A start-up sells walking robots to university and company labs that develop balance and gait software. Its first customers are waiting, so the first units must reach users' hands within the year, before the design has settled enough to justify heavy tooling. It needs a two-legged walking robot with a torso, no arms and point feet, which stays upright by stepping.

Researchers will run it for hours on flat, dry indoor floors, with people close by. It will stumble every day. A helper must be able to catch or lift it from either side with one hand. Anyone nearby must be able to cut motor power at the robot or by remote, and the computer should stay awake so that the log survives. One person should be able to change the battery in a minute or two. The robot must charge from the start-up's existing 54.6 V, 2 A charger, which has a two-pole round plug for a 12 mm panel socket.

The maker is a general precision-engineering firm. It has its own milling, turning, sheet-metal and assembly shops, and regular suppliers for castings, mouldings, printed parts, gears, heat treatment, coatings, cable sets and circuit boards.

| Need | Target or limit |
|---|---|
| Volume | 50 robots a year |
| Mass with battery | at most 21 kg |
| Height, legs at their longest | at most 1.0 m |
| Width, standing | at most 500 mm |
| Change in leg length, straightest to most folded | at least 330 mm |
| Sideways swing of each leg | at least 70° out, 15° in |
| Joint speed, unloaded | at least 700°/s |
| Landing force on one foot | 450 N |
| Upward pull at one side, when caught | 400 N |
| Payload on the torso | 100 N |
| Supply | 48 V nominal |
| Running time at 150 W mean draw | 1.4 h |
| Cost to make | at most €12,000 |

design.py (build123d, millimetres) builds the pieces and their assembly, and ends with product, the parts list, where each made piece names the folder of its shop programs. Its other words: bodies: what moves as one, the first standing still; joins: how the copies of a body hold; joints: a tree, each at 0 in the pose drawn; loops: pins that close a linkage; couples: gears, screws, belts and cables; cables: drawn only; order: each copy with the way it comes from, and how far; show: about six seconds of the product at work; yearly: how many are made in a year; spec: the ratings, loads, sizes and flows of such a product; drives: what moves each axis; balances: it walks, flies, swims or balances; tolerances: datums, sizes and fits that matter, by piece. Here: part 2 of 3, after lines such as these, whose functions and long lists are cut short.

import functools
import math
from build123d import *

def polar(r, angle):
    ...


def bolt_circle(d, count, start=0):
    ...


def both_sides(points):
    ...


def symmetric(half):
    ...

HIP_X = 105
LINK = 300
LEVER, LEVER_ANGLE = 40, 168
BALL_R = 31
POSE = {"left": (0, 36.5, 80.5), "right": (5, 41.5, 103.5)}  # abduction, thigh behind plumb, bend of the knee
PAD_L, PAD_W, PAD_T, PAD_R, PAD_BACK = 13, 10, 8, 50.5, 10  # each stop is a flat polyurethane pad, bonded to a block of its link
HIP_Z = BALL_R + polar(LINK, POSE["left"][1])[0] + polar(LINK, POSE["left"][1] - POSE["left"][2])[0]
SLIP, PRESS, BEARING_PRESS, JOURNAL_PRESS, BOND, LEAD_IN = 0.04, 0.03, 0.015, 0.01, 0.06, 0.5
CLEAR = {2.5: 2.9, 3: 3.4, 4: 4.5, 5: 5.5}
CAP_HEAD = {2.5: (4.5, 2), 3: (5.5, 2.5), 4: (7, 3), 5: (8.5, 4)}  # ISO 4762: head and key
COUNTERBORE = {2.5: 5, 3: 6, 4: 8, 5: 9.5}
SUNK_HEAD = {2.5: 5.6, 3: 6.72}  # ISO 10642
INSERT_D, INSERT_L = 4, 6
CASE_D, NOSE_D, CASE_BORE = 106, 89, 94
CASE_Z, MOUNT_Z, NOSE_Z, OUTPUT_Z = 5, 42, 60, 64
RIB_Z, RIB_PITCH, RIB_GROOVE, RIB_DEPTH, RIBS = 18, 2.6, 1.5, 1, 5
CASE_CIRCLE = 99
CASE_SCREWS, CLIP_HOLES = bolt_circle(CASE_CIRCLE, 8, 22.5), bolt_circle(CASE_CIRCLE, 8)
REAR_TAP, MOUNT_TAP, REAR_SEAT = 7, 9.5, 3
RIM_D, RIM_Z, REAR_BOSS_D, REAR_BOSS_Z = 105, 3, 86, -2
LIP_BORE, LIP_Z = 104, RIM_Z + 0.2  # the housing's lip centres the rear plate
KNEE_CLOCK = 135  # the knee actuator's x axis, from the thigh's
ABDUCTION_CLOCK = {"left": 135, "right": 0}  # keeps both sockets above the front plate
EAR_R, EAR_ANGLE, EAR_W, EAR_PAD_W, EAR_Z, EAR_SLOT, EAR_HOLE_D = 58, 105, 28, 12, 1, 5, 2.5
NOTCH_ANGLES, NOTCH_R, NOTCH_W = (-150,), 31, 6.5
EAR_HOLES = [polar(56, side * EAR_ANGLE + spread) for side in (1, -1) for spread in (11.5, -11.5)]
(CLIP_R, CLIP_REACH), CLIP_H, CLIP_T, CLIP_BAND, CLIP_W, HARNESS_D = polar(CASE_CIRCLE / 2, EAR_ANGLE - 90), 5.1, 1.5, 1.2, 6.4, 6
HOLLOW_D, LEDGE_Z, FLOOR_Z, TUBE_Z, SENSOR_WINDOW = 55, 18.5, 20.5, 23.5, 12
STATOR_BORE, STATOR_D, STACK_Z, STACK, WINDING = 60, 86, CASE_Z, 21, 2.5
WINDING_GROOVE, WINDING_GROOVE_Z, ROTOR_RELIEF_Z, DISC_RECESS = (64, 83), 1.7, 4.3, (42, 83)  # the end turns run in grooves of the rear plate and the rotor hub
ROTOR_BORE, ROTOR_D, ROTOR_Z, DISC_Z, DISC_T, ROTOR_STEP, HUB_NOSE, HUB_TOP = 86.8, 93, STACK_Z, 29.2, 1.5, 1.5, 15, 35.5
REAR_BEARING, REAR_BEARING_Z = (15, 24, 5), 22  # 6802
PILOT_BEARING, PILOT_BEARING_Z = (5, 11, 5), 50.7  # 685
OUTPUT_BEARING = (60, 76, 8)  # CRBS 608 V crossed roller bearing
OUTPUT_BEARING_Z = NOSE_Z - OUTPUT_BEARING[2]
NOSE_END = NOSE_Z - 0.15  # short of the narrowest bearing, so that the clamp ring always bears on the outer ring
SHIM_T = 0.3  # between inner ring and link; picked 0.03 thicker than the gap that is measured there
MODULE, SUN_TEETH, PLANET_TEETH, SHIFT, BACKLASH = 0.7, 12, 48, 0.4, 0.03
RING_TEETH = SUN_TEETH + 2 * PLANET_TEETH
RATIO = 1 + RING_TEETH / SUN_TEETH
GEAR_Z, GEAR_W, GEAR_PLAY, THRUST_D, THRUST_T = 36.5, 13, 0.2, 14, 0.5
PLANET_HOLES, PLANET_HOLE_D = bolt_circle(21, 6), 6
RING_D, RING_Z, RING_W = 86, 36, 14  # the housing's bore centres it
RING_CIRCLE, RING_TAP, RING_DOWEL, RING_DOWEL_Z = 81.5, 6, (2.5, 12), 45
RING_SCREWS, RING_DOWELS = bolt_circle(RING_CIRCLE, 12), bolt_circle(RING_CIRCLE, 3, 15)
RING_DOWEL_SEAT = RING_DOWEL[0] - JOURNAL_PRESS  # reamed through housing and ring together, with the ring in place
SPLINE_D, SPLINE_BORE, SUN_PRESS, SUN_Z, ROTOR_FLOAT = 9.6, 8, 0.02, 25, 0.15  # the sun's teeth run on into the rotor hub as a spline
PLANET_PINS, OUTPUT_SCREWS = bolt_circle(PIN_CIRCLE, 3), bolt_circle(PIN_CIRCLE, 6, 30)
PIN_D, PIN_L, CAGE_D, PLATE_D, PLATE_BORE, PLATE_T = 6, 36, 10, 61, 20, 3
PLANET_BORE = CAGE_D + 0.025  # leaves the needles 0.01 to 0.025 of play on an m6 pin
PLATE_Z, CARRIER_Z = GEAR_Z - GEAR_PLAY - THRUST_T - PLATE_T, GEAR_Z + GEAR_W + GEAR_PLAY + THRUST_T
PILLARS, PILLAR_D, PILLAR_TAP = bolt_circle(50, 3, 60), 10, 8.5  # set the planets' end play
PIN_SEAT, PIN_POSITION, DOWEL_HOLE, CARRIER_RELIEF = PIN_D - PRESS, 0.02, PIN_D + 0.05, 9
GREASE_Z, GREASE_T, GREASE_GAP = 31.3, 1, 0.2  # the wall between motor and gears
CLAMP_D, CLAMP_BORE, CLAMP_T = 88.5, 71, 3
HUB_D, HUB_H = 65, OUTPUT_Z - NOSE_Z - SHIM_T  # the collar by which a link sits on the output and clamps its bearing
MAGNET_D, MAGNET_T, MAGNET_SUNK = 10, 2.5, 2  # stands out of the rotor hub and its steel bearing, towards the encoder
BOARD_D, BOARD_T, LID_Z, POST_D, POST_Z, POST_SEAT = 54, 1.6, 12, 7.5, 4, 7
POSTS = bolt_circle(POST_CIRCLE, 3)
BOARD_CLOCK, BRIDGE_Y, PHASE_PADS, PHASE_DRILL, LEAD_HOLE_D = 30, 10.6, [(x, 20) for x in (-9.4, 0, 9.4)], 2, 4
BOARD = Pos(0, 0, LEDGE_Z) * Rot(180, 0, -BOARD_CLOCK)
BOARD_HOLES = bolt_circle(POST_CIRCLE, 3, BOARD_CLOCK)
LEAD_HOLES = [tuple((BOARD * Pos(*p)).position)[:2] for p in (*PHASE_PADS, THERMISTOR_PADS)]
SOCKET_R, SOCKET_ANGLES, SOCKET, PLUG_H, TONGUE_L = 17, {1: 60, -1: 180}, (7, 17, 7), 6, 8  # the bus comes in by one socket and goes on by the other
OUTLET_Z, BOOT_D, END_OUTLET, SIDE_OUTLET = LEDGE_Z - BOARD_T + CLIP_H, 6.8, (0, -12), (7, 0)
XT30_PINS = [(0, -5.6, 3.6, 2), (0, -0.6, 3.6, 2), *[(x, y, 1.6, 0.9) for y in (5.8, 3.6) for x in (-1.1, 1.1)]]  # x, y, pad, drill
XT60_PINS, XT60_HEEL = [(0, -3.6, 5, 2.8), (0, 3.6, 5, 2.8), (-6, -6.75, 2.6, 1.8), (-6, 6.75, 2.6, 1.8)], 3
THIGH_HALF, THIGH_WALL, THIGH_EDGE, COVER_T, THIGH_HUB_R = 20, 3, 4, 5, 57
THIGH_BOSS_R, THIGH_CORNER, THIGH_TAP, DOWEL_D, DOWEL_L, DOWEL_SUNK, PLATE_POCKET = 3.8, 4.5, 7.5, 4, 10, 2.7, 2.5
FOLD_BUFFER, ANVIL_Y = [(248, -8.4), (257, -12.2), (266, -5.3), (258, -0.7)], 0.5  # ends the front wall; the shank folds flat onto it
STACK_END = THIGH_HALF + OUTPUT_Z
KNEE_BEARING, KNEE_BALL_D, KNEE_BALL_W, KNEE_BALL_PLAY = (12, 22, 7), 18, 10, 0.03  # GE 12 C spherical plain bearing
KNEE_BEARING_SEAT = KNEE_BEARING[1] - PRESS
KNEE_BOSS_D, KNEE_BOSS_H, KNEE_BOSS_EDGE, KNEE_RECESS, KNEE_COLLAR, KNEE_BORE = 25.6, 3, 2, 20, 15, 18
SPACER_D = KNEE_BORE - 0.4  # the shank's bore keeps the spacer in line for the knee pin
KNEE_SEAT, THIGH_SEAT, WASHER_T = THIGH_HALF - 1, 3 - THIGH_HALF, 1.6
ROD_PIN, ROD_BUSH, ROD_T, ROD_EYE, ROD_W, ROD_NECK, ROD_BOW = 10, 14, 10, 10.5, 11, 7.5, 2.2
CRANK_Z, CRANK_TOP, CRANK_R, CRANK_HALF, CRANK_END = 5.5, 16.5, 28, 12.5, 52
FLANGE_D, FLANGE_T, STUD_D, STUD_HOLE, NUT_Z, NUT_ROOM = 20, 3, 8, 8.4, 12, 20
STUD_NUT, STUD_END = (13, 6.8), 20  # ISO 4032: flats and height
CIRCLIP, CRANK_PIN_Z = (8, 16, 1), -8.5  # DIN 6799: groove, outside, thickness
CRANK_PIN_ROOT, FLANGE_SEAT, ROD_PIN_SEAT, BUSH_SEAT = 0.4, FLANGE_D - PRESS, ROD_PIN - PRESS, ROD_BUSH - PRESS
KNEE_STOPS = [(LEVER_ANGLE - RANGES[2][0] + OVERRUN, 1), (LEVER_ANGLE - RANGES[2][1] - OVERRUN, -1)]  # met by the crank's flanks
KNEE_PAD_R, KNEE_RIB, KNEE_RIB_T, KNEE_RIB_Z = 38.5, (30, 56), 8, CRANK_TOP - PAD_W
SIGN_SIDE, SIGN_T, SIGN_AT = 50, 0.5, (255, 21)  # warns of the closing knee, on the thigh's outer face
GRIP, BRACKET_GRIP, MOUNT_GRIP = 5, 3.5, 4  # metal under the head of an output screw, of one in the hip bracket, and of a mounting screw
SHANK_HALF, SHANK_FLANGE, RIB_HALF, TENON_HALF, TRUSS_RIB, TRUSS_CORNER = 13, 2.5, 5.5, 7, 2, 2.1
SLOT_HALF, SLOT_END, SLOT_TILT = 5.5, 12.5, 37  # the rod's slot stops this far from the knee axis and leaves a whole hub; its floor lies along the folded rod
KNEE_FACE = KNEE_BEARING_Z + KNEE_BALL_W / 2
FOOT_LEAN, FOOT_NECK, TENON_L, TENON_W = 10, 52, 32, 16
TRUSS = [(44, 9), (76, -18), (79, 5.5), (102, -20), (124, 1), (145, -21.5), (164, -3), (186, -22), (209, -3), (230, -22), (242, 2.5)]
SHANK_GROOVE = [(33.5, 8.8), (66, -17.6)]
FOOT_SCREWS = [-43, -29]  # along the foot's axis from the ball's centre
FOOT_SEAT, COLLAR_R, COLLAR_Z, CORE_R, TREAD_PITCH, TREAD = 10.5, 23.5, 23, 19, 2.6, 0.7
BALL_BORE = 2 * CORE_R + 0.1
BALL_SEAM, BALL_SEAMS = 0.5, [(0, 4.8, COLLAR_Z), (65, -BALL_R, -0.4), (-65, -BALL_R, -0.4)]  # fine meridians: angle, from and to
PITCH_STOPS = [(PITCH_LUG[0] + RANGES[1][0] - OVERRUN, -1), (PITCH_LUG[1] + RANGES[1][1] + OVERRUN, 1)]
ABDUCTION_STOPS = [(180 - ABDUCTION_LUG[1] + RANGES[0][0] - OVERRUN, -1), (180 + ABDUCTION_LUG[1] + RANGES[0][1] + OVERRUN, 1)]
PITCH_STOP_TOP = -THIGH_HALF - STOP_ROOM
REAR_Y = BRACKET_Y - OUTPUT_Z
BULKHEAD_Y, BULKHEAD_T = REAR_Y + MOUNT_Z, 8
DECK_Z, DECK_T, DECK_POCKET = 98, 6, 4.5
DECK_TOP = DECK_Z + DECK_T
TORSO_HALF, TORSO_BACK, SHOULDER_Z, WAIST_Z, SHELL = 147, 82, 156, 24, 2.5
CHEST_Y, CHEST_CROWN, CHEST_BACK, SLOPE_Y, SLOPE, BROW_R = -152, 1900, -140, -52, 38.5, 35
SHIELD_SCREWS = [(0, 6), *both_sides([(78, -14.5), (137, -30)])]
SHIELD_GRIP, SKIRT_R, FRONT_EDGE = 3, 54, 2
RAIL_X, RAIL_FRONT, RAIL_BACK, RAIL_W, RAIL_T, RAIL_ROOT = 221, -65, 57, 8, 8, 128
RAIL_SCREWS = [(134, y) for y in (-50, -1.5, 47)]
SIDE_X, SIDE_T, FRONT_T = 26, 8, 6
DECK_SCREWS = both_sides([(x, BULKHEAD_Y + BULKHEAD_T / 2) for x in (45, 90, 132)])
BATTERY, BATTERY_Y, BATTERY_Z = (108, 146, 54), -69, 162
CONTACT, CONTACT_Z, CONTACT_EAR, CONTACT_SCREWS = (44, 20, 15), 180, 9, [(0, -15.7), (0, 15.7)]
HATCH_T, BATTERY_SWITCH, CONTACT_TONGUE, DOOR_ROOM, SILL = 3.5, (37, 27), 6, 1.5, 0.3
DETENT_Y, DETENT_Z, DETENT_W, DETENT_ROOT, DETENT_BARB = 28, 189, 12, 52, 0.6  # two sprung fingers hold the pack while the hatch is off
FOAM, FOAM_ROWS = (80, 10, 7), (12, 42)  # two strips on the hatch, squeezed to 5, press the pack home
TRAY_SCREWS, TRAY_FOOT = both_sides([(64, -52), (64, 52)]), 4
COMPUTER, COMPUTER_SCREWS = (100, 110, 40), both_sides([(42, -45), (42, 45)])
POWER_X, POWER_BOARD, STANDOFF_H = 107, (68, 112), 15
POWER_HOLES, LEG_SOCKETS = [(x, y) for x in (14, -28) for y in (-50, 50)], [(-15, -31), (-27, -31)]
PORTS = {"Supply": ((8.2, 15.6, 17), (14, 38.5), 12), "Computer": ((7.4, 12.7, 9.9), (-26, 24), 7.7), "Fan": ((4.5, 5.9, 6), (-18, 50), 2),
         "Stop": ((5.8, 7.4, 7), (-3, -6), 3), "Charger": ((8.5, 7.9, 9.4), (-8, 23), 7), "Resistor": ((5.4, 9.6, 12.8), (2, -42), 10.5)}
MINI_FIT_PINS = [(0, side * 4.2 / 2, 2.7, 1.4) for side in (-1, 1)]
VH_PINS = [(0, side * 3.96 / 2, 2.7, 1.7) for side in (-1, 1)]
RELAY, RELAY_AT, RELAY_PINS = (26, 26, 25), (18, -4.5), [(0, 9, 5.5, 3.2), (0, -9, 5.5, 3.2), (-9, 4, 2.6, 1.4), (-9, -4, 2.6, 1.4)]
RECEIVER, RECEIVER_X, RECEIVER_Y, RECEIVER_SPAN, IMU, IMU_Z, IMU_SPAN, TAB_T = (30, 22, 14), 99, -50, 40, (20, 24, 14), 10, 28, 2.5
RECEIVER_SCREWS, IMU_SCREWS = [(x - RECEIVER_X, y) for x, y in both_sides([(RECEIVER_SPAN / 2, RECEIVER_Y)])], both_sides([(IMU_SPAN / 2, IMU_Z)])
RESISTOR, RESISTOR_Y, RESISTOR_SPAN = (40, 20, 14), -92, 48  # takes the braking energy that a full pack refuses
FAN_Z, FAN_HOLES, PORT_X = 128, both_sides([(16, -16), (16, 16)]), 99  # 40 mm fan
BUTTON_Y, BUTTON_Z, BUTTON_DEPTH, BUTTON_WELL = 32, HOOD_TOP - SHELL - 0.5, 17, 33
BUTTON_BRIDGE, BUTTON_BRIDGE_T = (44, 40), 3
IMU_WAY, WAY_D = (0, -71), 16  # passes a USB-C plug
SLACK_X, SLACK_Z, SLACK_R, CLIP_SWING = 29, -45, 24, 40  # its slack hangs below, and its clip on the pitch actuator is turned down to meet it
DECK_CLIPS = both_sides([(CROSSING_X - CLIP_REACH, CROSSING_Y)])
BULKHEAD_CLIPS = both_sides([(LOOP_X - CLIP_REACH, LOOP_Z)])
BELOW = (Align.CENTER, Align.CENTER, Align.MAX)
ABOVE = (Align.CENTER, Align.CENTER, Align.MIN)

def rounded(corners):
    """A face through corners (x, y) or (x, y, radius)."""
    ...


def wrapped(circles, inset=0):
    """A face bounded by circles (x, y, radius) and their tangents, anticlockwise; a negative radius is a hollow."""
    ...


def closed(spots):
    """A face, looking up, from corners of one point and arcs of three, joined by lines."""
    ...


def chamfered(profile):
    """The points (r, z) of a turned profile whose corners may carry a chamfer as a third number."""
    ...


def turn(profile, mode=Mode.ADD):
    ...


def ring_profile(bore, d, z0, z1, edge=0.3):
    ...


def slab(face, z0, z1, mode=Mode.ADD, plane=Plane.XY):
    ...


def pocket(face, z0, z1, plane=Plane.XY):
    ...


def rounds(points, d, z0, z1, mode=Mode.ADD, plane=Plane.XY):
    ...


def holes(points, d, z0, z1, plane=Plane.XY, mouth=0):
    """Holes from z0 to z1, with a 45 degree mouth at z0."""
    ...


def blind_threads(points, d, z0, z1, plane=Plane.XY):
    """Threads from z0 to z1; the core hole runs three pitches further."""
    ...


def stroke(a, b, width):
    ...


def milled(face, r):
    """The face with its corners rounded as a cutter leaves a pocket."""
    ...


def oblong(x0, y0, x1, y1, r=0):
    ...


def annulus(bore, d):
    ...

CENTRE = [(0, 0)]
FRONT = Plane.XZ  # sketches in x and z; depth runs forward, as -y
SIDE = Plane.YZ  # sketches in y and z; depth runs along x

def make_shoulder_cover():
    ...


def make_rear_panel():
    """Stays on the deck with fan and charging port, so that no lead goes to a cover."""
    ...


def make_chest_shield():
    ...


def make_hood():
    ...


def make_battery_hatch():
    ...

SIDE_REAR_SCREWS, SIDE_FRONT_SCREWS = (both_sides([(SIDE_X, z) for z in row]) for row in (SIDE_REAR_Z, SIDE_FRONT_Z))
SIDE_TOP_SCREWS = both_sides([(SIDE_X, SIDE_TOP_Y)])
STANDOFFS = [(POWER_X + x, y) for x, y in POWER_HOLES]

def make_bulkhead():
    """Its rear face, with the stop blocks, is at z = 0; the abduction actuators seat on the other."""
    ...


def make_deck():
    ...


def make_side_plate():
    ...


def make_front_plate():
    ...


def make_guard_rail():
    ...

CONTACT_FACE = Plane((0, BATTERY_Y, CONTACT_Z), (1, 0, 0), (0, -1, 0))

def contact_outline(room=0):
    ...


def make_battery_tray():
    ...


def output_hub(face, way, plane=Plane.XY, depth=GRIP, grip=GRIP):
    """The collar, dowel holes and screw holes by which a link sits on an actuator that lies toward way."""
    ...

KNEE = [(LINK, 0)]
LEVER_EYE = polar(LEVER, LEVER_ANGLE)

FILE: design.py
def on_foot(along, across=0):
    """A point of the shank, measured from the ball's centre along the foot's axis."""
    p = Vector(along, across).rotate(Axis.Z, FOOT_LEAN)
    return (LINK + p.X, p.Y)


SHANK = [(*LEVER_EYE, ROD_EYE), (0, 0, 16.5), (150, 575.5, 600), (*on_foot(-FOOT_NECK, -16), 0), (*on_foot(-FOOT_NECK, 16), 0), (186, 229, -230), (0, 0, 16.5)]


def truss_cells(bay):
    """The windows between the shank's flanges and the ribs of its truss."""
    cells = []
    for corners in zip(TRUSS, TRUSS[1:], TRUSS[2:]):
        a, b, c = map(Vector, corners)
        sides = [(b - c).length, (c - a).length, (a - b).length]
        middle = (a * sides[0] + b * sides[1] + c * sides[2]) / sum(sides)
        apex = b + (middle - b) * (TRUSS_RIB / 2 * sum(sides) / (b - a).cross(c - a).length)
        wedge = rounded([(p.X, p.Y) for p in (apex + (corner - b) * 1.3 for corner in (a, b, c))])
        cells.append(milled((wedge & bay).face(), TRUSS_CORNER))
    return Sketch(cells)


def make_shank():
    with BuildSketch() as bay:
        add(wrapped(SHANK[1:-1]))
        offset(amount=-SHANK_FLANGE)
        add(rounded([(40, 12), (87, -28), on_foot(-FOOT_NECK - 4, -30), on_foot(-FOOT_NECK - 4, 30)]), mode=Mode.INTERSECT)
    tenon = rounded([(*on_foot(-FOOT_NECK + x, y), r) for x, y, r in ((0, -TENON_W / 2, 0), (TENON_L, -TENON_W / 2, 4), (TENON_L, TENON_W / 2, 4), (0, TENON_W / 2, 0))])
    with BuildSketch() as outline:
        add([wrapped(SHANK), tenon])
        fillet([v for v in outline.vertices() if abs(math.dist((v.X, v.Y), on_foot(-FOOT_NECK)) - TENON_W / 2) < 0.01], 4.2)
    with BuildPart() as shank:
        slab(outline.sketch, 0, TENON_HALF)
        slab(wrapped(SHANK), TENON_HALF, SHANK_HALF)
        pocket(milled(bay.face(), TRUSS_CORNER), RIB_HALF, SHANK_HALF)
        pocket(truss_cells(bay.face()), 0, RIB_HALF)
        pocket(rounded([(16, -14.5, 2.1), (60, -17.2, 2.1), (21, 13, 2.1)]), TENON_HALF, SHANK_HALF)
        pocket(stroke(*SHANK_GROOVE, 2.2), SHANK_HALF - 2, SHANK_HALF)
        holes(CENTRE, KNEE_BEARING_SEAT, SHANK_HALF, SHANK_HALF - KNEE_BEARING[2], mouth=LEAD_IN)
        holes(CENTRE, KNEE_BORE, 0, SHANK_HALF)
        holes([LEVER_EYE], ROD_PIN_SEAT, SHANK_HALF, 0, mouth=LEAD_IN)
        holes([on_foot(s) for s in FOOT_SCREWS], 4, 0, TENON_HALF)
        mirror(about=Plane.XY)
        slot = FRONT.rotated((0, 0, -SLOT_TILT))
        pocket(stroke((-70, 0), (-SLOT_END - SLOT_HALF, 0), 2 * SLOT_HALF), -30, 40, slot)
        pocket(oblong(-70, -SLOT_HALF, 30, SLOT_HALF), SLOT_END, 40, slot)
    return shank.part


def make_foot_socket():
    """About the ball's centre, with z up the shank and y across it."""
    with BuildPart() as socket:
        with BuildSketch(Plane.XY.offset(COLLAR_Z)):
            with BuildLine():
                for start, size in ((-36, 72), (36, 26), (62, 56), (118, 26), (144, 72), (216, 26), (242, 56), (298, 26)):
                    CenterArc((0, 0), COLLAR_R, start, size)
            make_face()
        with BuildSketch(Plane.XY.offset(FOOT_NECK)):
            RectangleRounded(32.5, 2 * SHANK_HALF + 0.5, 2)
        loft()
        rounds(CENTRE, 2 * CORE_R, 0, COLLAR_Z)
        Sphere(CORE_R, arc_size2=0, align=BELOW)
        mouth = TENON_W / 2 + 0.15
        pocket(rounded(symmetric([(mouth, FOOT_NECK - TENON_L - 1), (mouth, FOOT_NECK - 4.5), (mouth + 4.5, FOOT_NECK)])), -TENON_HALF - 0.15, TENON_HALF + 0.15, FRONT)
        for side in (1, -1):
            holes([(0, -s) for s in FOOT_SCREWS], CLEAR[4], 0, side * 30, FRONT)
            holes([(0, -s) for s in FOOT_SCREWS], COUNTERBORE[4], side * FOOT_SEAT, side * 30, FRONT)
    return socket.part


def ball_section(inset):
    return wrapped([(0, 0, BALL_R - inset), (COLLAR_R - inset, COLLAR_Z, 0), (inset - COLLAR_R, COLLAR_Z, 0)])


def make_foot_ball():
    with BuildSketch() as section:
        add(ball_section(0))
        with Locations([(0, COLLAR_Z - k * TREAD_PITCH) for k in range(1, 20)]):
            Rectangle(3 * BALL_R, TREAD, mode=Mode.SUBTRACT)
        add(ball_section(TREAD))
        add(stroke((0, 0), (0, 2 * BALL_R), BALL_BORE), mode=Mode.SUBTRACT)
        split(bisect_by=Plane.YZ)
    with BuildPart() as ball:
        revolve(Plane.XZ * section.sketch, Axis.Z)
        for angle, low, high in BALL_SEAMS:
            pocket(oblong(1, low, BALL_R + 1, high) - ball_section(BALL_SEAM), -BALL_SEAM / 2, BALL_SEAM / 2, Plane.XZ.rotated((0, 0, angle)))
    return ball.part


def make_stop_pad():
    with BuildPart() as pad:
        Box(PAD_W, PAD_T, PAD_L)
    return pad.part


def make_fold_buffer():
    with BuildPart() as buffer:
        slab(rounded(FOLD_BUFFER), -SHANK_HALF, SHANK_HALF)
    return buffer.part


THROW = [(LEVER, 0)]


def make_knee_crank():
    with BuildSketch() as outline:
        Circle(CRANK_R)
        add(oblong(0, -CRANK_HALF, CRANK_END, CRANK_HALF, 7))
        fillet([v for v in outline.vertices() if abs(math.hypot(v.X, v.Y) - CRANK_R) < 0.01 and v.X > 0], THIGH_CORNER)
    with BuildPart() as crank:
        slab(outline.sketch, CRANK_Z, CRANK_TOP)
        rounds(CENTRE, HUB_D, CRANK_TOP, THIGH_HALF)
        output_hub(THIGH_HALF, 1, depth=THIGH_HALF - CRANK_Z)
        holes(THROW, FLANGE_SEAT, CRANK_Z, CRANK_Z + FLANGE_T, mouth=0.3)
        holes(THROW, STUD_HOLE, CRANK_Z + FLANGE_T, NUT_Z, mouth=LEAD_IN)
        holes(THROW, NUT_ROOM, THIGH_HALF, NUT_Z)
        pocket(stroke(*CENTRE, *THROW, NUT_ROOM), THIGH_HALF, THIGH_HALF + HUB_H)  # a gap in the collar lets a socket onto the nut
    return crank.part


def make_knee_rod():  # bowed to pass the thigh's screw bosses, and necked to pass the shank's hub when the knee is folded
    back = ROD_W / 2 - ROD_BOW
    front, neck = back - ROD_W, back - ROD_NECK
    outline = [(0, 0, ROD_EYE), (30, front - 100, -100), (LINK - 74, front + 40, 40), (LINK - 48, neck - 40, -40), (LINK - 19, neck - 20, -20),
               (LINK, 0, ROD_EYE), (LINK - 27, back + 20, -20), (27, back + 20, -20)]
    with BuildPart() as rod:
        slab(wrapped(outline), -ROD_T / 2, ROD_T / 2)
        holes(CENTRE + KNEE, BUSH_SEAT, ROD_T / 2, -ROD_T / 2, mouth=LEAD_IN)
    return rod.part


CRANK_PIN = [(0, CRANK_PIN_Z), (ROD_PIN / 2, CRANK_PIN_Z, LEAD_IN), (ROD_PIN / 2, CRANK_Z, CRANK_PIN_ROOT), (FLANGE_D / 2, CRANK_Z), (FLANGE_D / 2, CRANK_Z + FLANGE_T, 0.3),
             (STUD_D / 2, CRANK_Z + FLANGE_T, LEAD_IN), (STUD_D / 2, STUD_END, 0.7), (0, STUD_END)]
CIRCLIP_GROOVE = CIRCLIP[2] + 0.05
# The knee pin ends short of its washer, so that the end screw, tightened to 10 N m, clamps cheeks, balls and spacer.
KNEE_PIN_HEAD, KNEE_PIN_END, KNEE_PIN_BORE, KNEE_PIN_MOUTH, KNEE_PIN_TAP = -THIGH_HALF - 2, KNEE_SEAT - 0.8, 6.2, 1.8, 13
KNEE_PIN_KEY, KNEE_PIN_KEY_Z = 6.05, KNEE_PIN_HEAD + 10  # a 6 mm hexagon key (ISO 2936) holds the pin against its screw
KNEE_PIN = [(KNEE_PIN_BORE / 2, KNEE_PIN_HEAD, KNEE_PIN_MOUTH), (9, KNEE_PIN_HEAD, LEAD_IN), (9, -KNEE_SEAT), (KNEE_BEARING[0] / 2 - 0.005, -KNEE_SEAT), (KNEE_BEARING[0] / 2 - 0.005, KNEE_PIN_END, LEAD_IN), (KNEE_PIN_BORE / 2, KNEE_PIN_END)]
# Each spacer is faced within 0.01 to its own shank's shoulder less the stand-out of both balls, which keeps the screw's force off the liners
KNEE_SPACER = ring_profile(KNEE_BEARING[0] + 0.2, SPACER_D, KNEE_BALL_W - KNEE_FACE, KNEE_FACE - KNEE_BALL_W)


def make_crank_pin():
    with BuildPart() as pin:
        turn(CRANK_PIN)
        pocket(annulus(*CIRCLIP[:2]), -CRANK_Z - CIRCLIP_GROOVE, -CRANK_Z)
    return pin.part


def make_knee_pin():
    with BuildPart() as pin:
        turn(KNEE_PIN)
        blind_threads(CENTRE, 8, KNEE_PIN_END, KNEE_PIN_END - KNEE_PIN_TAP)
        pocket(rounded(bolt_circle(1.155 * KNEE_PIN_KEY, 6)), KNEE_PIN_HEAD, KNEE_PIN_KEY_Z)
    return pin.part


def make_knee_spacer():
    with BuildPart() as spacer:
        turn(KNEE_SPACER)
    return spacer.part


# Actuator

REAR_SEAT_R, PILOT_SEAT_R = (REAR_BEARING[1] - BEARING_PRESS) / 2, (PILOT_BEARING[1] - BEARING_PRESS) / 2
HOUSING = [(CASE_BORE / 2, CASE_Z, 0.3), (LIP_BORE / 2, CASE_Z), (LIP_BORE / 2, LIP_Z, 0.3), (CASE_D / 2, LIP_Z, 0.2),
           (CASE_D / 2, MOUNT_Z, 0.3), ((NOSE_D - SLIP) / 2, MOUNT_Z), ((NOSE_D - SLIP) / 2, NOSE_END, LEAD_IN),
           (OUTPUT_BEARING[1] / 2, NOSE_END, LEAD_IN), (OUTPUT_BEARING[1] / 2, OUTPUT_BEARING_Z), (CLAMP_BORE / 2, OUTPUT_BEARING_Z), (CLAMP_BORE / 2, RING_Z + RING_W),
           (RING_D / 2, RING_Z + RING_W), (RING_D / 2, GREASE_Z, LEAD_IN), (CASE_BORE / 2, GREASE_Z)]
REAR_BEARING_TOP, REAR_RELIEF_Z = REAR_BEARING_Z + REAR_BEARING[2], REAR_BEARING_Z - 0.5
REAR_PLATE = [(HOLLOW_D / 2, REAR_BOSS_Z, LEAD_IN), (REAR_BOSS_D / 2, REAR_BOSS_Z, LEAD_IN), (REAR_BOSS_D / 2, 0), (RIM_D / 2, 0), (RIM_D / 2, RIM_Z),
              ((LIP_BORE - SLIP) / 2, RIM_Z), ((LIP_BORE - SLIP) / 2, CASE_Z, 0.3), ((STATOR_BORE - BOND) / 2, STACK_Z),
              ((STATOR_BORE - BOND) / 2, TUBE_Z, LEAD_IN), (15, TUBE_Z), (15, REAR_BEARING_TOP, 0.3), (REAR_SEAT_R, REAR_BEARING_TOP, 0.3), (REAR_SEAT_R, REAR_BEARING_Z),
              (10.8, REAR_BEARING_Z), (10.8, REAR_RELIEF_Z), (SENSOR_WINDOW / 2, REAR_RELIEF_Z), (SENSOR_WINDOW / 2, LEDGE_Z), (HOLLOW_D / 2, LEDGE_Z)]
ROTOR_JOURNAL, OUTPUT_JOURNAL, MAGNET_FLOOR = REAR_BEARING[0] + JOURNAL_PRESS, OUTPUT_BEARING[0] + JOURNAL_PRESS, REAR_BEARING_Z + MAGNET_SUNK
ROTOR_HUB = [((MAGNET_D + BOND) / 2, REAR_BEARING_Z, 0.3), (ROTOR_JOURNAL / 2, REAR_BEARING_Z, 0.3), (ROTOR_JOURNAL / 2, REAR_BEARING_TOP), (8.6, REAR_BEARING_TOP), (8.6, DISC_Z - ROTOR_STEP),
             ((ROTOR_BORE - BOND) / 2, DISC_Z - ROTOR_STEP, 0.3), ((ROTOR_BORE - BOND) / 2, DISC_Z), (ROTOR_D / 2, DISC_Z), (ROTOR_D / 2, DISC_Z + DISC_T), (HUB_NOSE / 2, DISC_Z + DISC_T),
             (HUB_NOSE / 2, HUB_TOP, LEAD_IN), (SPLINE_BORE / 2, HUB_TOP), (SPLINE_BORE / 2, MAGNET_FLOOR), ((MAGNET_D + BOND) / 2, MAGNET_FLOOR)]
SUN_TIP, PLANET_TIP, RING_TIP = MODULE * (SUN_TEETH / 2 + 1 + SHIFT), MODULE * (PLANET_TEETH / 2 + 1 - SHIFT), MODULE * (RING_TEETH / 2 - 0.85 - SHIFT)
SUN_NOSE, SUN_END = PILOT_BEARING[0] - 0.01, PILOT_BEARING_Z + PILOT_BEARING[2]  # the nose slides in the pilot bearing
SUN = [(0, SUN_Z), ((SPLINE_D + SUN_PRESS) / 2, SUN_Z, 0.7), ((SPLINE_D + SUN_PRESS) / 2, HUB_TOP), (SUN_TIP, HUB_TOP), (SUN_TIP, RING_Z + RING_W), (3.05, RING_Z + RING_W), (3.05, PILOT_BEARING_Z - ROTOR_FLOAT),
       (SUN_NOSE / 2, PILOT_BEARING_Z - ROTOR_FLOAT), (SUN_NOSE / 2, SUN_END, 0.3), (0, SUN_END)]
PLANET = [(PLANET_BORE / 2, GEAR_Z, 0.3), (PLANET_TIP, GEAR_Z), (PLANET_TIP, GEAR_Z + GEAR_W), (PLANET_BORE / 2, GEAR_Z + GEAR_W, 0.3)]
RING = [(RING_TIP, RING_Z), ((RING_D - SLIP) / 2, RING_Z, 0.3), ((RING_D - SLIP) / 2, RING_Z + RING_W, 0.3), (RING_TIP, RING_Z + RING_W)]
CARRIER = [(PILOT_SEAT_R, CARRIER_Z, 0.3), (HUB_D / 2, CARRIER_Z, 0.3), (HUB_D / 2, OUTPUT_BEARING_Z), (OUTPUT_JOURNAL / 2, OUTPUT_BEARING_Z), (OUTPUT_JOURNAL / 2, NOSE_Z - 0.2), ((OUTPUT_BEARING[0] - SLIP) / 2, NOSE_Z - 0.1),
           ((OUTPUT_BEARING[0] - SLIP) / 2, OUTPUT_Z, LEAD_IN), (0, OUTPUT_Z), (0, SUN_END + 1), (CARRIER_RELIEF / 2, SUN_END + 1), (CARRIER_RELIEF / 2, SUN_END), (PILOT_SEAT_R, SUN_END)]
GREASE_SHIELD = [(HUB_NOSE / 2 + GREASE_GAP, GREASE_Z), ((RING_D - BOND) / 2, GREASE_Z), ((RING_D - BOND) / 2, RING_Z, 0.3), (RING_D / 2 - 1.5, RING_Z),
                 (RING_D / 2 - 1.5, GREASE_Z + GREASE_T), (HUB_NOSE / 2 + GREASE_GAP, GREASE_Z + GREASE_T)]
CLAMP_RING = ring_profile(CLAMP_BORE, CLAMP_D, NOSE_Z, NOSE_Z + CLAMP_T)


def make_actuator_housing():
    with BuildPart() as housing:
        turn(HOUSING)
        for k in range(RIBS):
            z = RIB_Z + k * RIB_PITCH
            turn([(CASE_D / 2 - RIB_DEPTH, z), (CASE_D, z), (CASE_D, z + RIB_GROOVE), (CASE_D / 2 - RIB_DEPTH, z + RIB_GROOVE)], Mode.SUBTRACT)
        blind_threads(CASE_SCREWS, 3, CASE_Z, CASE_Z + REAR_TAP)
        blind_threads(CASE_SCREWS, 4, MOUNT_Z, MOUNT_Z - MOUNT_TAP)
        holes(RING_SCREWS, CLEAR[2.5], RING_Z + RING_W, NOSE_END)
        holes(RING_DOWELS, RING_DOWEL_SEAT, NOSE_END, RING_Z + RING_W, mouth=0.3)
    return housing.part


def eared_rim(width):
    with BuildSketch() as rim:
        add(annulus(CASE_BORE, RIM_D))
        add([Rot(0, 0, side * EAR_ANGLE) * oblong(CASE_CIRCLE / 2, -width / 2, EAR_R, width / 2, 1) for side in (1, -1)])
        fillet([v for v in rim.vertices() if abs(math.hypot(v.X, v.Y) - RIM_D / 2) < 0.01 and abs(v.Y) > 1], 3.2)
    return rim.sketch


def make_rear_plate(ears=False):
    with BuildSketch() as well:  # under the driver board
        Circle(HOLLOW_D / 2 - 1.5)
        with Locations(POSTS):
            Circle(3.8, mode=Mode.SUBTRACT)
        fillet([v for v in well.vertices() if math.hypot(v.X, v.Y) > HOLLOW_D / 2 - 1.6], 3.2)
    with BuildPart() as carrier:
        turn(REAR_PLATE)
        if ears:
            slab(eared_rim(EAR_W), EAR_Z, RIM_Z)
            slab(eared_rim(EAR_PAD_W), 0, EAR_Z)
            for side in (1, -1):
                pocket(stroke(polar(20, side * EAR_ANGLE), polar(46, side * EAR_ANGLE), EAR_SLOT + 1.5), REAR_BOSS_Z, 0)
            for angle in NOTCH_ANGLES:
                pocket(stroke(polar(20, angle), polar(NOTCH_R - NOTCH_W / 2, angle), NOTCH_W), REAR_BOSS_Z, 0)
            holes(EAR_HOLES, EAR_HOLE_D, EAR_Z, RIM_Z)
        pocket(well.sketch, LEDGE_Z, FLOOR_Z)
        pocket(annulus(WINDING_GROOVE[0], CASE_BORE), ROTOR_RELIEF_Z, CASE_Z)
        pocket(annulus(*WINDING_GROOVE), WINDING_GROOVE_Z, ROTOR_RELIEF_Z)
        pocket(Sketch([stroke((x, y), (1.3 * x, 1.3 * y), 6.4) for x, y in CASE_SCREWS]), 0, REAR_SEAT)
        holes(CASE_SCREWS, CLEAR[3], 0, CASE_Z)
        holes(CLIP_HOLES, 3, 0, CASE_Z)
        holes(POSTS, 2.5, LEDGE_Z, TUBE_Z)
        holes(LEAD_HOLES, LEAD_HOLE_D, FLOOR_Z, TUBE_Z)
    return carrier.part


def make_knee_rear_plate():
    return make_rear_plate(ears=True)


def tooth_flanks(teeth, shift, root, tip, thinner, phase=0, points=3):
    """For each tooth of a 20 degree involute wheel, its rising and its falling flank as so many points each."""
    pitch_r, pressure = MODULE * teeth / 2, math.radians(20)
    base = pitch_r * math.cos(pressure)
    start = max(base, root)
    radii = [start + (tip - start) * k / (points - 1) for k in range(points)]

    def half_angle(r):
        roll = math.acos(base / r)
        thick = MODULE * (math.pi / 2 + 2 * shift * math.tan(pressure)) - thinner
        return math.degrees(thick / 2 / pitch_r + math.tan(pressure) - pressure - math.tan(roll) + roll)

    flanks = []
    for k in range(teeth):
        for side in (-1, 1):
            flank = [[polar(r, 360 * (k + phase) / teeth + side * half_angle(r)) for r in radii[::-side]]]
            foot = [[polar(root, 360 * (k + phase) / teeth + side * half_angle(start))]] if root < base else []
            flanks += (foot + flank)[::-side]
    return flanks


def ring_gaps(points=3):
    return tooth_flanks(RING_TEETH, -SHIFT, RING_TIP - 0.1, MODULE * (RING_TEETH / 2 + 1.25 - SHIFT), -2 * BACKLASH, 0.5, points)


def spline_gaps(points=3):
    return tooth_flanks(SUN_TEETH, SHIFT, SPLINE_BORE / 2 - 0.04, SPLINE_D / 2, BACKLASH, 0, points)


def make_rotor_hub():
    with BuildPart() as hub:
        turn(ROTOR_HUB)
        pocket(annulus(*DISC_RECESS), DISC_Z - ROTOR_STEP, DISC_Z)
        pocket(closed(spline_gaps()), MAGNET_FLOOR, HUB_TOP)
    return hub.part


def make_sun_gear():
    with BuildSketch() as gaps:
        Circle(SUN_TIP + 1)
        add(closed(tooth_flanks(SUN_TEETH, SHIFT, SUN_TIP - 2.25 * MODULE, SUN_TIP + 0.05, BACKLASH)), mode=Mode.SUBTRACT)
    with BuildPart() as sun:
        turn(SUN)
        pocket(gaps.sketch, SUN_Z, RING_Z + RING_W)
    return sun.part

def make_planet_gear():
    with BuildPart() as planet:
        slab(closed(tooth_flanks(PLANET_TEETH, -SHIFT, PLANET_TIP - 2.25 * MODULE, PLANET_TIP, BACKLASH)), GEAR_Z, GEAR_Z + GEAR_W)
        for z in (GEAR_Z, GEAR_Z + GEAR_W):
            holes(CENTRE, PLANET_BORE, z, GEAR_Z + GEAR_W / 2, mouth=0.3)
        holes(PLANET_HOLES, PLANET_HOLE_D, GEAR_Z, GEAR_Z + GEAR_W)
    return planet.part


def make_ring_gear():
    with BuildPart() as ring:
        turn(RING)
        pocket(closed(ring_gaps()), RING_Z, RING_Z + RING_W)
        blind_threads(RING_SCREWS, 2.5, RING_Z + RING_W, RING_Z + RING_W - RING_TAP)
        holes(RING_DOWELS, RING_DOWEL_SEAT, RING_Z + RING_W, RING_Z, mouth=0.3)
    return ring.part


def make_planet_carrier():
    with BuildPart() as carrier:
        turn(CARRIER)
        holes(PLANET_PINS, PIN_SEAT, CARRIER_Z, OUTPUT_Z, mouth=0.3)
        blind_threads(PILLARS, 3, CARRIER_Z, CARRIER_Z + PILLAR_TAP)
        holes(OUTPUT_SCREWS, 5, CARRIER_Z, OUTPUT_Z)
    return carrier.part


def make_carrier_plate():
    with BuildPart() as plate:
        slab(annulus(PLATE_BORE, PLATE_D), PLATE_Z, PLATE_Z + PLATE_T)
        rounds(PILLARS, PILLAR_D, PLATE_Z + PLATE_T, CARRIER_Z)
        holes(PLANET_PINS, PIN_SEAT, PLATE_Z + PLATE_T, PLATE_Z, mouth=0.3)
        holes(PILLARS, CLEAR[3], PLATE_Z, CARRIER_Z, mouth=(SUNK_HEAD[3] - CLEAR[3]) / 2)
    return plate.part


def make_grease_shield():
    with BuildPart() as shield:
        turn(GREASE_SHIELD)
    return shield.part


def make_bearing_clamp_ring():
    with BuildPart() as clamp:
        turn(CLAMP_RING)
        holes(RING_SCREWS, CLEAR[2.5], NOSE_Z + CLAMP_T, NOSE_Z, mouth=(SUNK_HEAD[2.5] - CLEAR[2.5]) / 2)
    return clamp.part


SHIM_BORE = OUTPUT_BEARING[0] + 0.2


def make_bearing_shim():
    with BuildPart() as shim:
        slab(annulus(SHIM_BORE, HUB_D), 0, SHIM_T)
    return shim.part


def make_driver_lid():
    board = LEDGE_Z - BOARD_T
    with BuildPart() as lid:
        rounds(CENTRE, HOLLOW_D - 0.6, LID_Z, board)
        holes(CENTRE, HOLLOW_D - 2.6, LID_Z + 1.5, board)
        rounds(POSTS, POST_D, POST_Z, LID_Z)
        rounds(POSTS, 6, LID_Z, board)
        turn(ring_profile(19, 25, LID_Z - 1, LID_Z + 1))
        holes(POSTS, CLEAR[2.5], POST_Z, board)
        holes(POSTS, COUNTERBORE[2.5], POST_Z, POST_SEAT)
        for angle in SOCKET_ANGLES.values():
            pocket(Rot(0, 0, angle) * oblong(SOCKET_R - SOCKET[0] / 2 - 0.5, -SOCKET[1] / 2 - 0.5, SOCKET_R + SOCKET[0] / 2 + 0.5, SOCKET[1] / 2 + 0.5, 0.5), LID_Z - 2, board)
    return lid.part


# Bought parts


def make_cap_screw(d, length):
    head, key = CAP_HEAD[d]
    with BuildPart() as screw:
        turn([(0, -length), (d / 2, -length, 0.12 * d), (d / 2, 0), (head / 2, 0), (head / 2, d, 0.09 * d), (0, d)])
        pocket(rounded(bolt_circle(1.155 * key, 6)), 0.45 * d, d)
    return screw.part


def make_sunk_screw(d, length):
    with BuildPart() as screw:
        turn([(0, -length), (d / 2, -length, d / 10), (d / 2, (d - SUNK_HEAD[d]) / 2), (SUNK_HEAD[d] / 2, 0), (0, 0)])
        pocket(rounded(bolt_circle(1.155 * (d - 1), 6)), -0.43 * d, 0)
    return screw.part


def make_knee_screw():
    with BuildPart() as screw:
        revolve(Plane.XZ * rounded([(0, -12), (3.4, -12), (4, -11.4), (4, 0), (7, 0), (7, 0.7), (5.6, 3.2, 6), (2.8, 4.4), (0, 4.4)]), Axis.Z)
        pocket(rounded(bolt_circle(5.5, 6)), 1.6, 4.4)
    return screw.part


def make_fan_screw():
    with BuildPart() as screw:
        turn([(0, -9.5), (0.3, -9.5), (1.45, -7.2), (1.45, 0), (2.75, 0), (2.75, 2.4, 1), (0, 2.4)])
    return screw.part


def make_ring(bore, d, length, edge=0.2):
    with BuildPart() as ring:
        turn(ring_profile(bore, d, 0, length, edge))
    return ring.part


def make_insert():
    with BuildPart() as insert:
        turn(ring_profile(3, INSERT_D, -INSERT_L, 0, 0.1))
    return insert.part


def make_pin(d, length):
    edge = min(d, length) / 10
    with BuildPart() as pin:
        turn([(0, 0), (d / 2, 0, edge), (d / 2, length, edge), (0, length)])
    return pin.part


def make_bearing(size, inner_d, outer_bore):
    """Inner and outer ring."""
    bore, d, width = size
    return make_ring(bore, inner_d, width, 0.1), make_ring(outer_bore, d, width, 0.3)


def make_knee_bearing():
    """Ball and lined outer ring, about their centre."""
    bore, d, width = KNEE_BEARING
    with BuildPart() as ball:
        Sphere(KNEE_BALL_D / 2)
        slab(annulus(bore, d), -KNEE_BALL_W / 2, KNEE_BALL_W / 2, Mode.INTERSECT)
    with BuildPart() as ring:
        turn(ring_profile(bore, d, -width / 2, width / 2))
        Sphere((KNEE_BALL_D + KNEE_BALL_PLAY) / 2, mode=Mode.SUBTRACT)
    return ball.part, ring.part


def make_block(size):
    with BuildPart() as block:
        Box(*size, align=ABOVE)
    return block.part


def make_warning_sign():
    """A triangle whose tip points up the thigh."""
    with BuildPart() as sign:
        slab(rounded([(*corner, 3) for corner in bolt_circle(1.155 * SIGN_SIDE, 3, 180)]), 0, SIGN_T)
    return sign.part


def make_stator():
    with BuildPart() as stator:
        turn(ring_profile(STATOR_BORE, STATOR_D, STACK_Z, STACK_Z + STACK))
        turn(ring_profile(STATOR_BORE + 6, STATOR_D - 4, STACK_Z - WINDING, STACK_Z + STACK + WINDING, 1.5))
        pocket(Sketch([Rot(0, 0, 10 * k) * oblong(STATOR_D / 2 - 1.2, -0.8, STATOR_D / 2 + 1, 0.8) for k in range(36)]), STACK_Z, STACK_Z + STACK)
    return stator.part


def make_rotor_ring():
    with BuildPart() as ring:
        turn(ring_profile(ROTOR_BORE, ROTOR_D, ROTOR_Z, DISC_Z))
    return ring.part


def make_socket(size):
    width, length, height = size
    with BuildPart() as socket:
        Box(width, length, height, align=ABOVE)
        pocket(plug_tongue(size), max(2, height - TONGUE_L), height)
    return socket.part


def plug_tongue(size):
    """Keyed by two cut corners."""
    x, y = size[0] / 2 - 1, size[1] / 2 - 1
    return rounded(chamfered([(-x, -y), (x, -y), (x, y, 1), (-x, y, 1)]))


def make_plug(size, grip=PLUG_H):
    """On the origin of its socket."""
    width, length, height = size
    with BuildPart() as plug:
        slab(plug_tongue(size), max(2, height - TONGUE_L) + 0.3, height)
        slab(oblong(-width / 2, -length / 2, width / 2, length / 2, 1), height, height + grip)
    return plug.part


def make_angled_plug(outlet):
    with BuildPart() as plug:
        add(make_plug(SOCKET, OUTLET_Z + SOCKET[0] / 2 - SOCKET[2]))
        rounds(CENTRE, BOOT_D, 0, math.hypot(*outlet), plane=Plane((0, 0, OUTLET_Z), z_dir=(*outlet, 0)))
    return plug.part


def pin_holes(pins, place):
    for x, y, _, drill in pins:
        holes([(x, y)], drill, 0, BOARD_T, Plane(place))


def make_driver_board():
    with BuildPart() as board:
        rounds(CENTRE, BOARD_D, 0, BOARD_T)
        holes(BOARD_HOLES, 2.7, 0, BOARD_T)
        holes(PHASE_PADS, PHASE_DRILL, 0, BOARD_T)
        for angle in SOCKET_ANGLES.values():
            pin_holes(XT30_PINS, Rot(0, 0, BOARD_CLOCK - angle) * Pos(SOCKET_R, 0))
    return board.part


def make_power_board():
    with BuildPart() as board:
        slab(oblong(-POWER_BOARD[0] / 2, -POWER_BOARD[1] / 2, POWER_BOARD[0] / 2, POWER_BOARD[1] / 2), 0, BOARD_T)
        holes(POWER_HOLES, 3.2, 0, BOARD_T)
        pin_holes(XT60_PINS, Pos(*PORTS["Supply"][1]))
        pin_holes(VH_PINS, Pos(*PORTS["Charger"][1]))
        pin_holes(MINI_FIT_PINS, Pos(*PORTS["Resistor"][1]))
        pin_holes(RELAY_PINS, Pos(*RELAY_AT))
        for x, y in LEG_SOCKETS:
            pin_holes(XT30_PINS, Pos(x, y))
    return board.part


def make_grommet():
    r = WAY_D / 2
    with BuildPart() as grommet:
        turn([(2, -2, 0.6), (r + 0.8, -2, 1), (r + 0.8, 0), (r, 0), (r, DECK_T), (r + 1.5, DECK_T), (r + 1.5, DECK_T + 2, 0.8), (2, DECK_T + 2, 0.6)])
    return grommet.part


def make_cable_clip():
    """About its screw hole; the cable runs along y."""
    eye = [(CLIP_REACH, CLIP_H)]
    with BuildPart() as clip:
        slab(rounded([(-3.4, -CLIP_W / 2, 3), (CLIP_REACH + 1, -CLIP_W / 2), (CLIP_REACH + 1, CLIP_W / 2), (-3.4, CLIP_W / 2, 3)]), 0, CLIP_T)
        slab(oblong(CLIP_REACH - 2, -CLIP_W / 2, CLIP_REACH + 1, CLIP_W / 2), 0, CLIP_H)
        rounds(eye, HARNESS_D + 2 * CLIP_BAND, -CLIP_W / 2, CLIP_W / 2, plane=FRONT)
        holes(eye, HARNESS_D, -CLIP_W, CLIP_W, FRONT)
        holes(CENTRE, CLEAR[3], 0, CLIP_T)
    return clip.part


def make_standoff():
    with BuildPart() as standoff:
        slab(rounded(bolt_circle(6.35, 6)), 0, STANDOFF_H)
        rounds(CENTRE, 3, -6, 0)
        holes(CENTRE, 3, STANDOFF_H, STANDOFF_H - 8)
    return standoff.part


def make_battery():
    with BuildPart() as battery:
        Box(*BATTERY, align=(Align.CENTER, Align.MIN, Align.MIN))
        fillet(battery.edges().filter_by(Axis.Y), 4)
        pocket(oblong(-25, 19, 25, 35, 5), -BATTERY[1], 2.5 - BATTERY[1], FRONT)  # finger pull, with a lip to hook behind
        pocket(oblong(-25, 19, 25, 45, 5), 2.5 - BATTERY[1], 16 - BATTERY[1], FRONT)
        for side in (1, -1):
            notch = [(side * (BATTERY[0] / 2 - deep), DETENT_Y - BATTERY_Y + y) for deep, y in ((0, -1.5), (0.8, -0.3), (0.8, 1.3), (0, 2.5))]
            pocket(rounded(notch), DETENT_Z - BATTERY_Z - DETENT_W / 2 - 1, DETENT_Z - BATTERY_Z + DETENT_W / 2 + 1)
        rounds([BATTERY_SWITCH], 12, -BATTERY[1], -BATTERY[1] - 2, plane=FRONT)
        pocket(Pos(0, CONTACT_Z - BATTERY_Z) * contact_outline(-1.4), 0, -CONTACT_TONGUE - 0.5, FRONT)
    return battery.part


def make_battery_contact():
    with BuildPart() as contact:
        slab(contact_outline(), 0, CONTACT[2])
        slab(contact_outline(-2), -CONTACT_TONGUE, 0)
        slab(stroke(*CONTACT_SCREWS, 8), CONTACT_EAR, CONTACT_EAR + TAB_T)
        holes(CONTACT_SCREWS, CLEAR[3], CONTACT_EAR, CONTACT_EAR + TAB_T)
    return contact.part


def make_computer():
    with BuildPart() as computer:
        Box(*COMPUTER, align=ABOVE)
        fillet(computer.edges().filter_by(Axis.Z), 4)
        pocket(Sketch([oblong(x - 2, -60, x + 2, 60) for x in range(-42, 43, 7)]), COMPUTER[2] - 10, COMPUTER[2])
        holes(COMPUTER_SCREWS, 3, 0, 8)
    return computer.part


def make_flanged_unit(size, screw_span):
    """A small case with two mounting tabs: the inertial unit, the radio receiver and the dump resistor."""
    with BuildPart() as unit:
        Box(*size, align=ABOVE)
        slab(stroke((-screw_span / 2, 0), (screw_span / 2, 0), 8), 0, TAB_T)
        holes(both_sides([(screw_span / 2, 0)]), CLEAR[3], 0, TAB_T)
    return unit.part


def make_fan():
    with BuildPart() as fan:
        slab(oblong(-20, -20, 20, 20, 3), 0, 10)
        holes(CENTRE, 38, 0, 10)
        rounds(CENTRE, 20, 0.5, 10)
        for k in range(7):
            slab(Rot(0, 0, k * 360 / 7) * stroke((9, 0), (18, 6), 1.5), 2, 9)
        holes(FAN_HOLES, 2.3, 0, 10)
    return fan.part


def make_stop_button():
    with BuildPart() as button:
        turn([(0, -BUTTON_DEPTH), (7, -BUTTON_DEPTH), (7, -14), (8, -14), (8, 0), (10.5, 0), (10.5, 4), (6, 4), (6, 9), (14.5, 9), (14.5, 18, 3), (0, 18)])
    return button.part


def make_charging_port():
    with BuildPart() as port:
        turn([(0, -16), (4.5, -16), (4.5, -11), (6, -11), (6, 0), (7.5, 0), (7.5, 2), (6, 2), (6, 7), (4.5, 7), (4.5, 0), (0, 0)])
    return port.part


def make_nut(d, flats, height):
    with BuildPart() as nut:
        slab(rounded(bolt_circle(1.155 * flats, 6)), 0, height)
        holes(CENTRE, d, 0, height)
    return nut.part


def make_circlip():
    groove, d, thickness = CIRCLIP
    with BuildPart() as clip:
        slab(annulus(groove, d), 0, thickness)
        pocket(stroke((0, 0), (d, 0), 0.85 * groove), 0, thickness)
    return clip.part


# Places

FLIP = Rot(180, 0, 0)
TORSO = Pos(0, 0, HIP_Z)
LEG_PLANE = Plane((0, 0, 0), (0, 0, -1), (1, 0, 0)).location


class Leg:

    def __init__(self, name, side):
        self.name, self.side = name, side
        abduction, swing, bend = POSE[name]
        outward = Location() if side > 0 else FLIP
        centre = TORSO * Pos(side * HIP_X, 0, 0)
        ahead = Plane((0, REAR_Y, 0), (side, 0, 0), (0, 1, 0)).location
        inboard, outboard = outward * Pos(0, 0, -STACK_END), outward * Pos(0, 0, STACK_END) * FLIP
        self.hip = centre * Rot(0, -side * abduction, 0)
        self.bracket = self.hip * LEG_PLANE * Rot(0, 90 - 90 * side, 0)
        self.thigh = self.hip * Rot(swing, 0, 0) * LEG_PLANE
        self.crank = self.thigh * Rot(0, 0, LEVER_ANGLE - bend) * outward
        self.rod = self.thigh * Pos(*polar(LEVER, LEVER_ANGLE - bend))
        self.knee = self.thigh * Pos(LINK, 0) * outward
        self.shank = self.thigh * Pos(LINK, 0) * Rot(0, 0, -bend)
        self.foot = self.shank * Pos(LINK, 0) * Rot(0, 0, FOOT_LEAN) * Plane((0, 0, 0), (0, -1, 0), (-1, 0, 0)).location
        self.cases = [centre * ahead * Rot(0, 0, ABDUCTION_CLOCK[name]), self.hip * LEG_PLANE * inboard, self.thigh * Rot(0, 0, KNEE_CLOCK) * outboard]
        self.outputs = [self.hip * ahead, self.thigh * inboard, self.thigh * Rot(0, 0, LEVER_ANGLE - bend) * outboard]
        self.outward = outward

    def on_thigh(self, points, z):
        """Frames at points of the thigh, with z outward."""
        return [self.thigh * Pos(x, y) * self.outward * Pos(0, 0, z) for x, y in points]


def clip_place(case, side, swing=0):
    """The cable clip on one side of an actuator's rear plate, turned about its screw."""
    return case * Rot(0, 0, side * EAR_ANGLE) * Plane((CLIP_R, -side * CLIP_REACH, 0), (0, side, 0), (0, 0, -1)).location * Rot(0, 0, side * swing)


LEGS = [Leg("left", 1), Leg("right", -1)]
CASES = [case for leg in LEGS for case in leg.cases]
OUTPUTS = [output for leg in LEGS for output in leg.outputs]
OUTPUT_GRIPS = len(LEGS) * [BRACKET_GRIP, GRIP, GRIP]
TURNED = [(case.inverse() * output).orientation.Z for case, output in zip(CASES, OUTPUTS)]  # each carrier against its housing
ROTORS = [case * Rot(0, 0, RATIO * angle) for case, angle in zip(CASES, TURNED)]
BOARDS = [case * BOARD for case in CASES]
BULKHEAD = TORSO * FRONT.offset(-BULKHEAD_Y - BULKHEAD_T).location
FRONT_PLATE = TORSO * FRONT.offset(-CHEST_BACK - FRONT_T).location
REAR_WALL = TORSO * FRONT.offset(-TORSO_BACK).location
CONNECTOR = TORSO * CONTACT_FACE.location
BUTTON = TORSO * Pos(0, BUTTON_Y, BUTTON_Z)
DECK = TORSO * Pos(0, 0, DECK_Z)
POWER = DECK * Pos(POWER_X, 0, DECK_T + STANDOFF_H)
POWER_TOP = POWER * Pos(0, 0, BOARD_T)
# Each actuator's two sockets, then the power board's; the knee's second ends the bus
SOCKETS = [case * Rot(0, 0, SOCKET_ANGLES[side]) * Pos(SOCKET_R, 0, LEDGE_Z - BOARD_T) * FLIP for leg in LEGS for case in leg.cases for side in (leg.side, -leg.side)]
SOCKETS += [POWER_TOP * Pos(x, y) for x, y in LEG_SOCKETS]
BUS_KINDS = len(LEGS) * (2 * ["Abduction plug"] + 3 * ["Bus plug"] + ["Bus terminator"]) + len(LEG_SOCKETS) * ["Bus plug"]
PLUGGED = {name: [place for place, kind in zip(SOCKETS, BUS_KINDS) if kind == name] for name in BUS_KINDS}
PORT_PLACES = {name: POWER_TOP * Pos(*place) for name, (_, place, _) in PORTS.items()}
PORT_PLACES["Supply"] *= Pos(XT60_HEEL, 0, PORTS["Supply"][0][0] / 2) * Rot(0, -90, 0)  # lies on the board, its mouth inward
CLIPS = [BULKHEAD * Plane((x, y, 0), (x, 0, 0), (0, 0, -1)).location for x, y in BULKHEAD_CLIPS]
CLIPS += [clip_place(leg.cases[k], side, 0 if side == leg.side else CLIP_SWING) for leg in LEGS for k, side in ((1, 1), (1, -1), (2, leg.side))]
CLIPS += [DECK * Plane((x, y, DECK_T), (x, 0, 0), (0, 0, 1)).location for x, y in DECK_CLIPS]
HIP_FACES = [BULKHEAD * Pos(0, 0, -PAD_L / 2) * Rot(0, turned, 0) * Pos(HIP_X, 0) for turned in (0, 180)]
PADS = [face * Rot(0, 0, angle) * Pos(PAD_R, side * PAD_T / 2) for face in HIP_FACES for angle, side in ABDUCTION_STOPS]
PADS += [leg.bracket * Rot(0, 0, angle) * Pos(PAD_R, side * PAD_T / 2, PITCH_STOP_TOP - PAD_L / 2) for leg in LEGS for angle, side in PITCH_STOPS]
PADS += [leg.thigh * Rot(0, 0, angle) * Pos(KNEE_PAD_R, side * (CRANK_HALF + PAD_T / 2), leg.side * (KNEE_RIB_Z + PAD_W / 2)) * Rot(0, 90, 0) for leg in LEGS for angle, side in KNEE_STOPS]


def at(frames, points, z, piece, flipped=False):
    """Copies of a piece at the same points of each frame."""
    return [frame * Pos(x, y, z) * (FLIP if flipped else Location()) * piece for frame in frames for x, y in points]


if __name__ == "__main__":
    m3x8, m3x12, m4x10, m4x14 = make_cap_screw(3, 8), make_cap_screw(3, 12), make_cap_screw(4, 10), make_cap_screw(4, 14)
    output_inner, output_outer = make_bearing(OUTPUT_BEARING, 67.4, 67.5)
    rear_inner, rear_outer = make_bearing(REAR_BEARING, 17.9, 18)
    pilot_inner, pilot_outer = make_bearing(PILOT_BEARING, 6.9, 7)
    knee_inner, knee_outer = make_knee_bearing()
    insert, bush, thrust_washer = make_insert(), make_ring(ROD_PIN + 0.03, ROD_BUSH, ROD_T), make_ring(PIN_D + 0.1, THRUST_D, THRUST_T, 0.05)  # a pressed-in cup is F8 under its needles
    planet = make_planet_gear()
    sockets = {name: PORT_PLACES[name] * make_socket(size) for name, (size, _, _) in PORTS.items()}
    plugs = {name: PORT_PLACES[name] * make_plug(size, grip) for name, (size, _, grip) in PORTS.items()}
    side_plate, rail = make_side_plate(), make_guard_rail()
    brackets, knees, shanks, feet = ([getattr(leg, frame) for leg in LEGS] for frame in ("bracket", "knee", "shank", "foot"))
    cranks, rods = [leg.crank for leg in LEGS], [leg.rod for leg in LEGS]
    knee_seats = [knee * turned for knee in knees for turned in (Location(), FLIP)]
    assembly = Compound(children=[
        BULKHEAD * make_bulkhead(),  # Bulkhead-1
        DECK * make_deck(),  # Deck-1
        *[TORSO * SIDE.offset(side * SIDE_X - SIDE_T / 2).location * side_plate for side in (1, -1)],  # Side plate
        FRONT_PLATE * make_front_plate(),  # Front plate-1
        TORSO * Pos(0, 0, DECK_TOP) * rail,  # Guard rail-1
        TORSO * Pos(0, 0, DECK_TOP + RAIL_T) * Rot(0, 180, 0) * rail,  # Guard rail-2
        TORSO * make_shoulder_cover(),  # Shoulder cover-1
        TORSO * make_rear_panel(),  # Rear panel-1
        TORSO * make_chest_shield(),  # Chest shield-1
        TORSO * make_hood(),  # Hood-1
        TORSO * make_battery_hatch(),  # Battery hatch-1
        *at([REAR_WALL], [(0, BATTERY_Z + z) for z in FOAM_ROWS], 0, make_block(FOAM)),  # Battery foam
        TORSO * make_battery_tray(),  # Battery tray-1
        TORSO * Pos(0, BATTERY_Y, BATTERY_Z) * make_battery(),  # Battery-1
        CONNECTOR * make_battery_contact(),  # Battery connector-1
        DECK * Pos(0, 0, DECK_T) * make_computer(),  # Computer-1
        DECK * Pos(-RECEIVER_X, RECEIVER_Y, DECK_T) * make_flanged_unit(RECEIVER, RECEIVER_SPAN),  # Radio receiver-1
        DECK * Pos(0, RESISTOR_Y, DECK_T) * make_flanged_unit(RESISTOR, RESISTOR_SPAN),  # Dump resistor-1
        BULKHEAD * Pos(0, IMU_Z) * FLIP * make_flanged_unit(IMU, IMU_SPAN),  # Inertial unit-1
        POWER * make_power_board(),  # Power board-1
        POWER_TOP * Pos(*RELAY_AT) * make_block(RELAY),  # Motor relay-1
        DECK * Pos(*IMU_WAY) * make_grommet(),  # Grommet-1
        *at([DECK], STANDOFFS, DECK_T, make_standoff()),  # Standoff
        REAR_WALL * Pos(0, FAN_Z, SHELL) * make_fan(),  # Fan-1
        *at([REAR_WALL * Pos(0, FAN_Z)], FAN_HOLES, 0, make_fan_screw(), True),  # Fan screw
        BUTTON * make_stop_button(),  # Stop button-1
        BUTTON * Pos(0, 0, -BUTTON_BRIDGE_T) * FLIP * make_nut(16, 24, 8),  # Stop button nut-1
        REAR_WALL * Pos(PORT_X, FAN_Z) * FLIP * make_charging_port(),  # Charging port-1
        REAR_WALL * Pos(PORT_X, FAN_Z, SHELL) * make_nut(12, 18, 6),  # Charging port nut-1
        *at([BULKHEAD], SIDE_REAR_SCREWS, 0, m4x14, True),  # Frame screw
        *at([DECK], DECK_SCREWS + SIDE_TOP_SCREWS, DECK_T, m4x14),  # Frame screw
        *at([FRONT_PLATE], SIDE_FRONT_SCREWS, FRONT_T, m4x14),  # Frame screw
        *at([DECK], both_sides(RAIL_SCREWS), DECK_T + RAIL_T, make_cap_screw(5, 14)),  # Rail screw
        *at([DECK], TRAY_SCREWS, DECK_T + TRAY_FOOT, m4x10),  # Tray screw
        *at([FRONT_PLATE], SHIELD_SCREWS, FRONT_T + SHIELD_GRIP, make_cap_screw(4, 8)),  # Shield screw
        *at([DECK], COMPUTER_SCREWS, 0, m3x12, True),  # Computer screw
        *at([POWER_TOP], POWER_HOLES, 0, m3x8),  # Unit screw
        *at([DECK], RECEIVER_SCREWS, DECK_T + TAB_T, m3x8),  # Unit screw
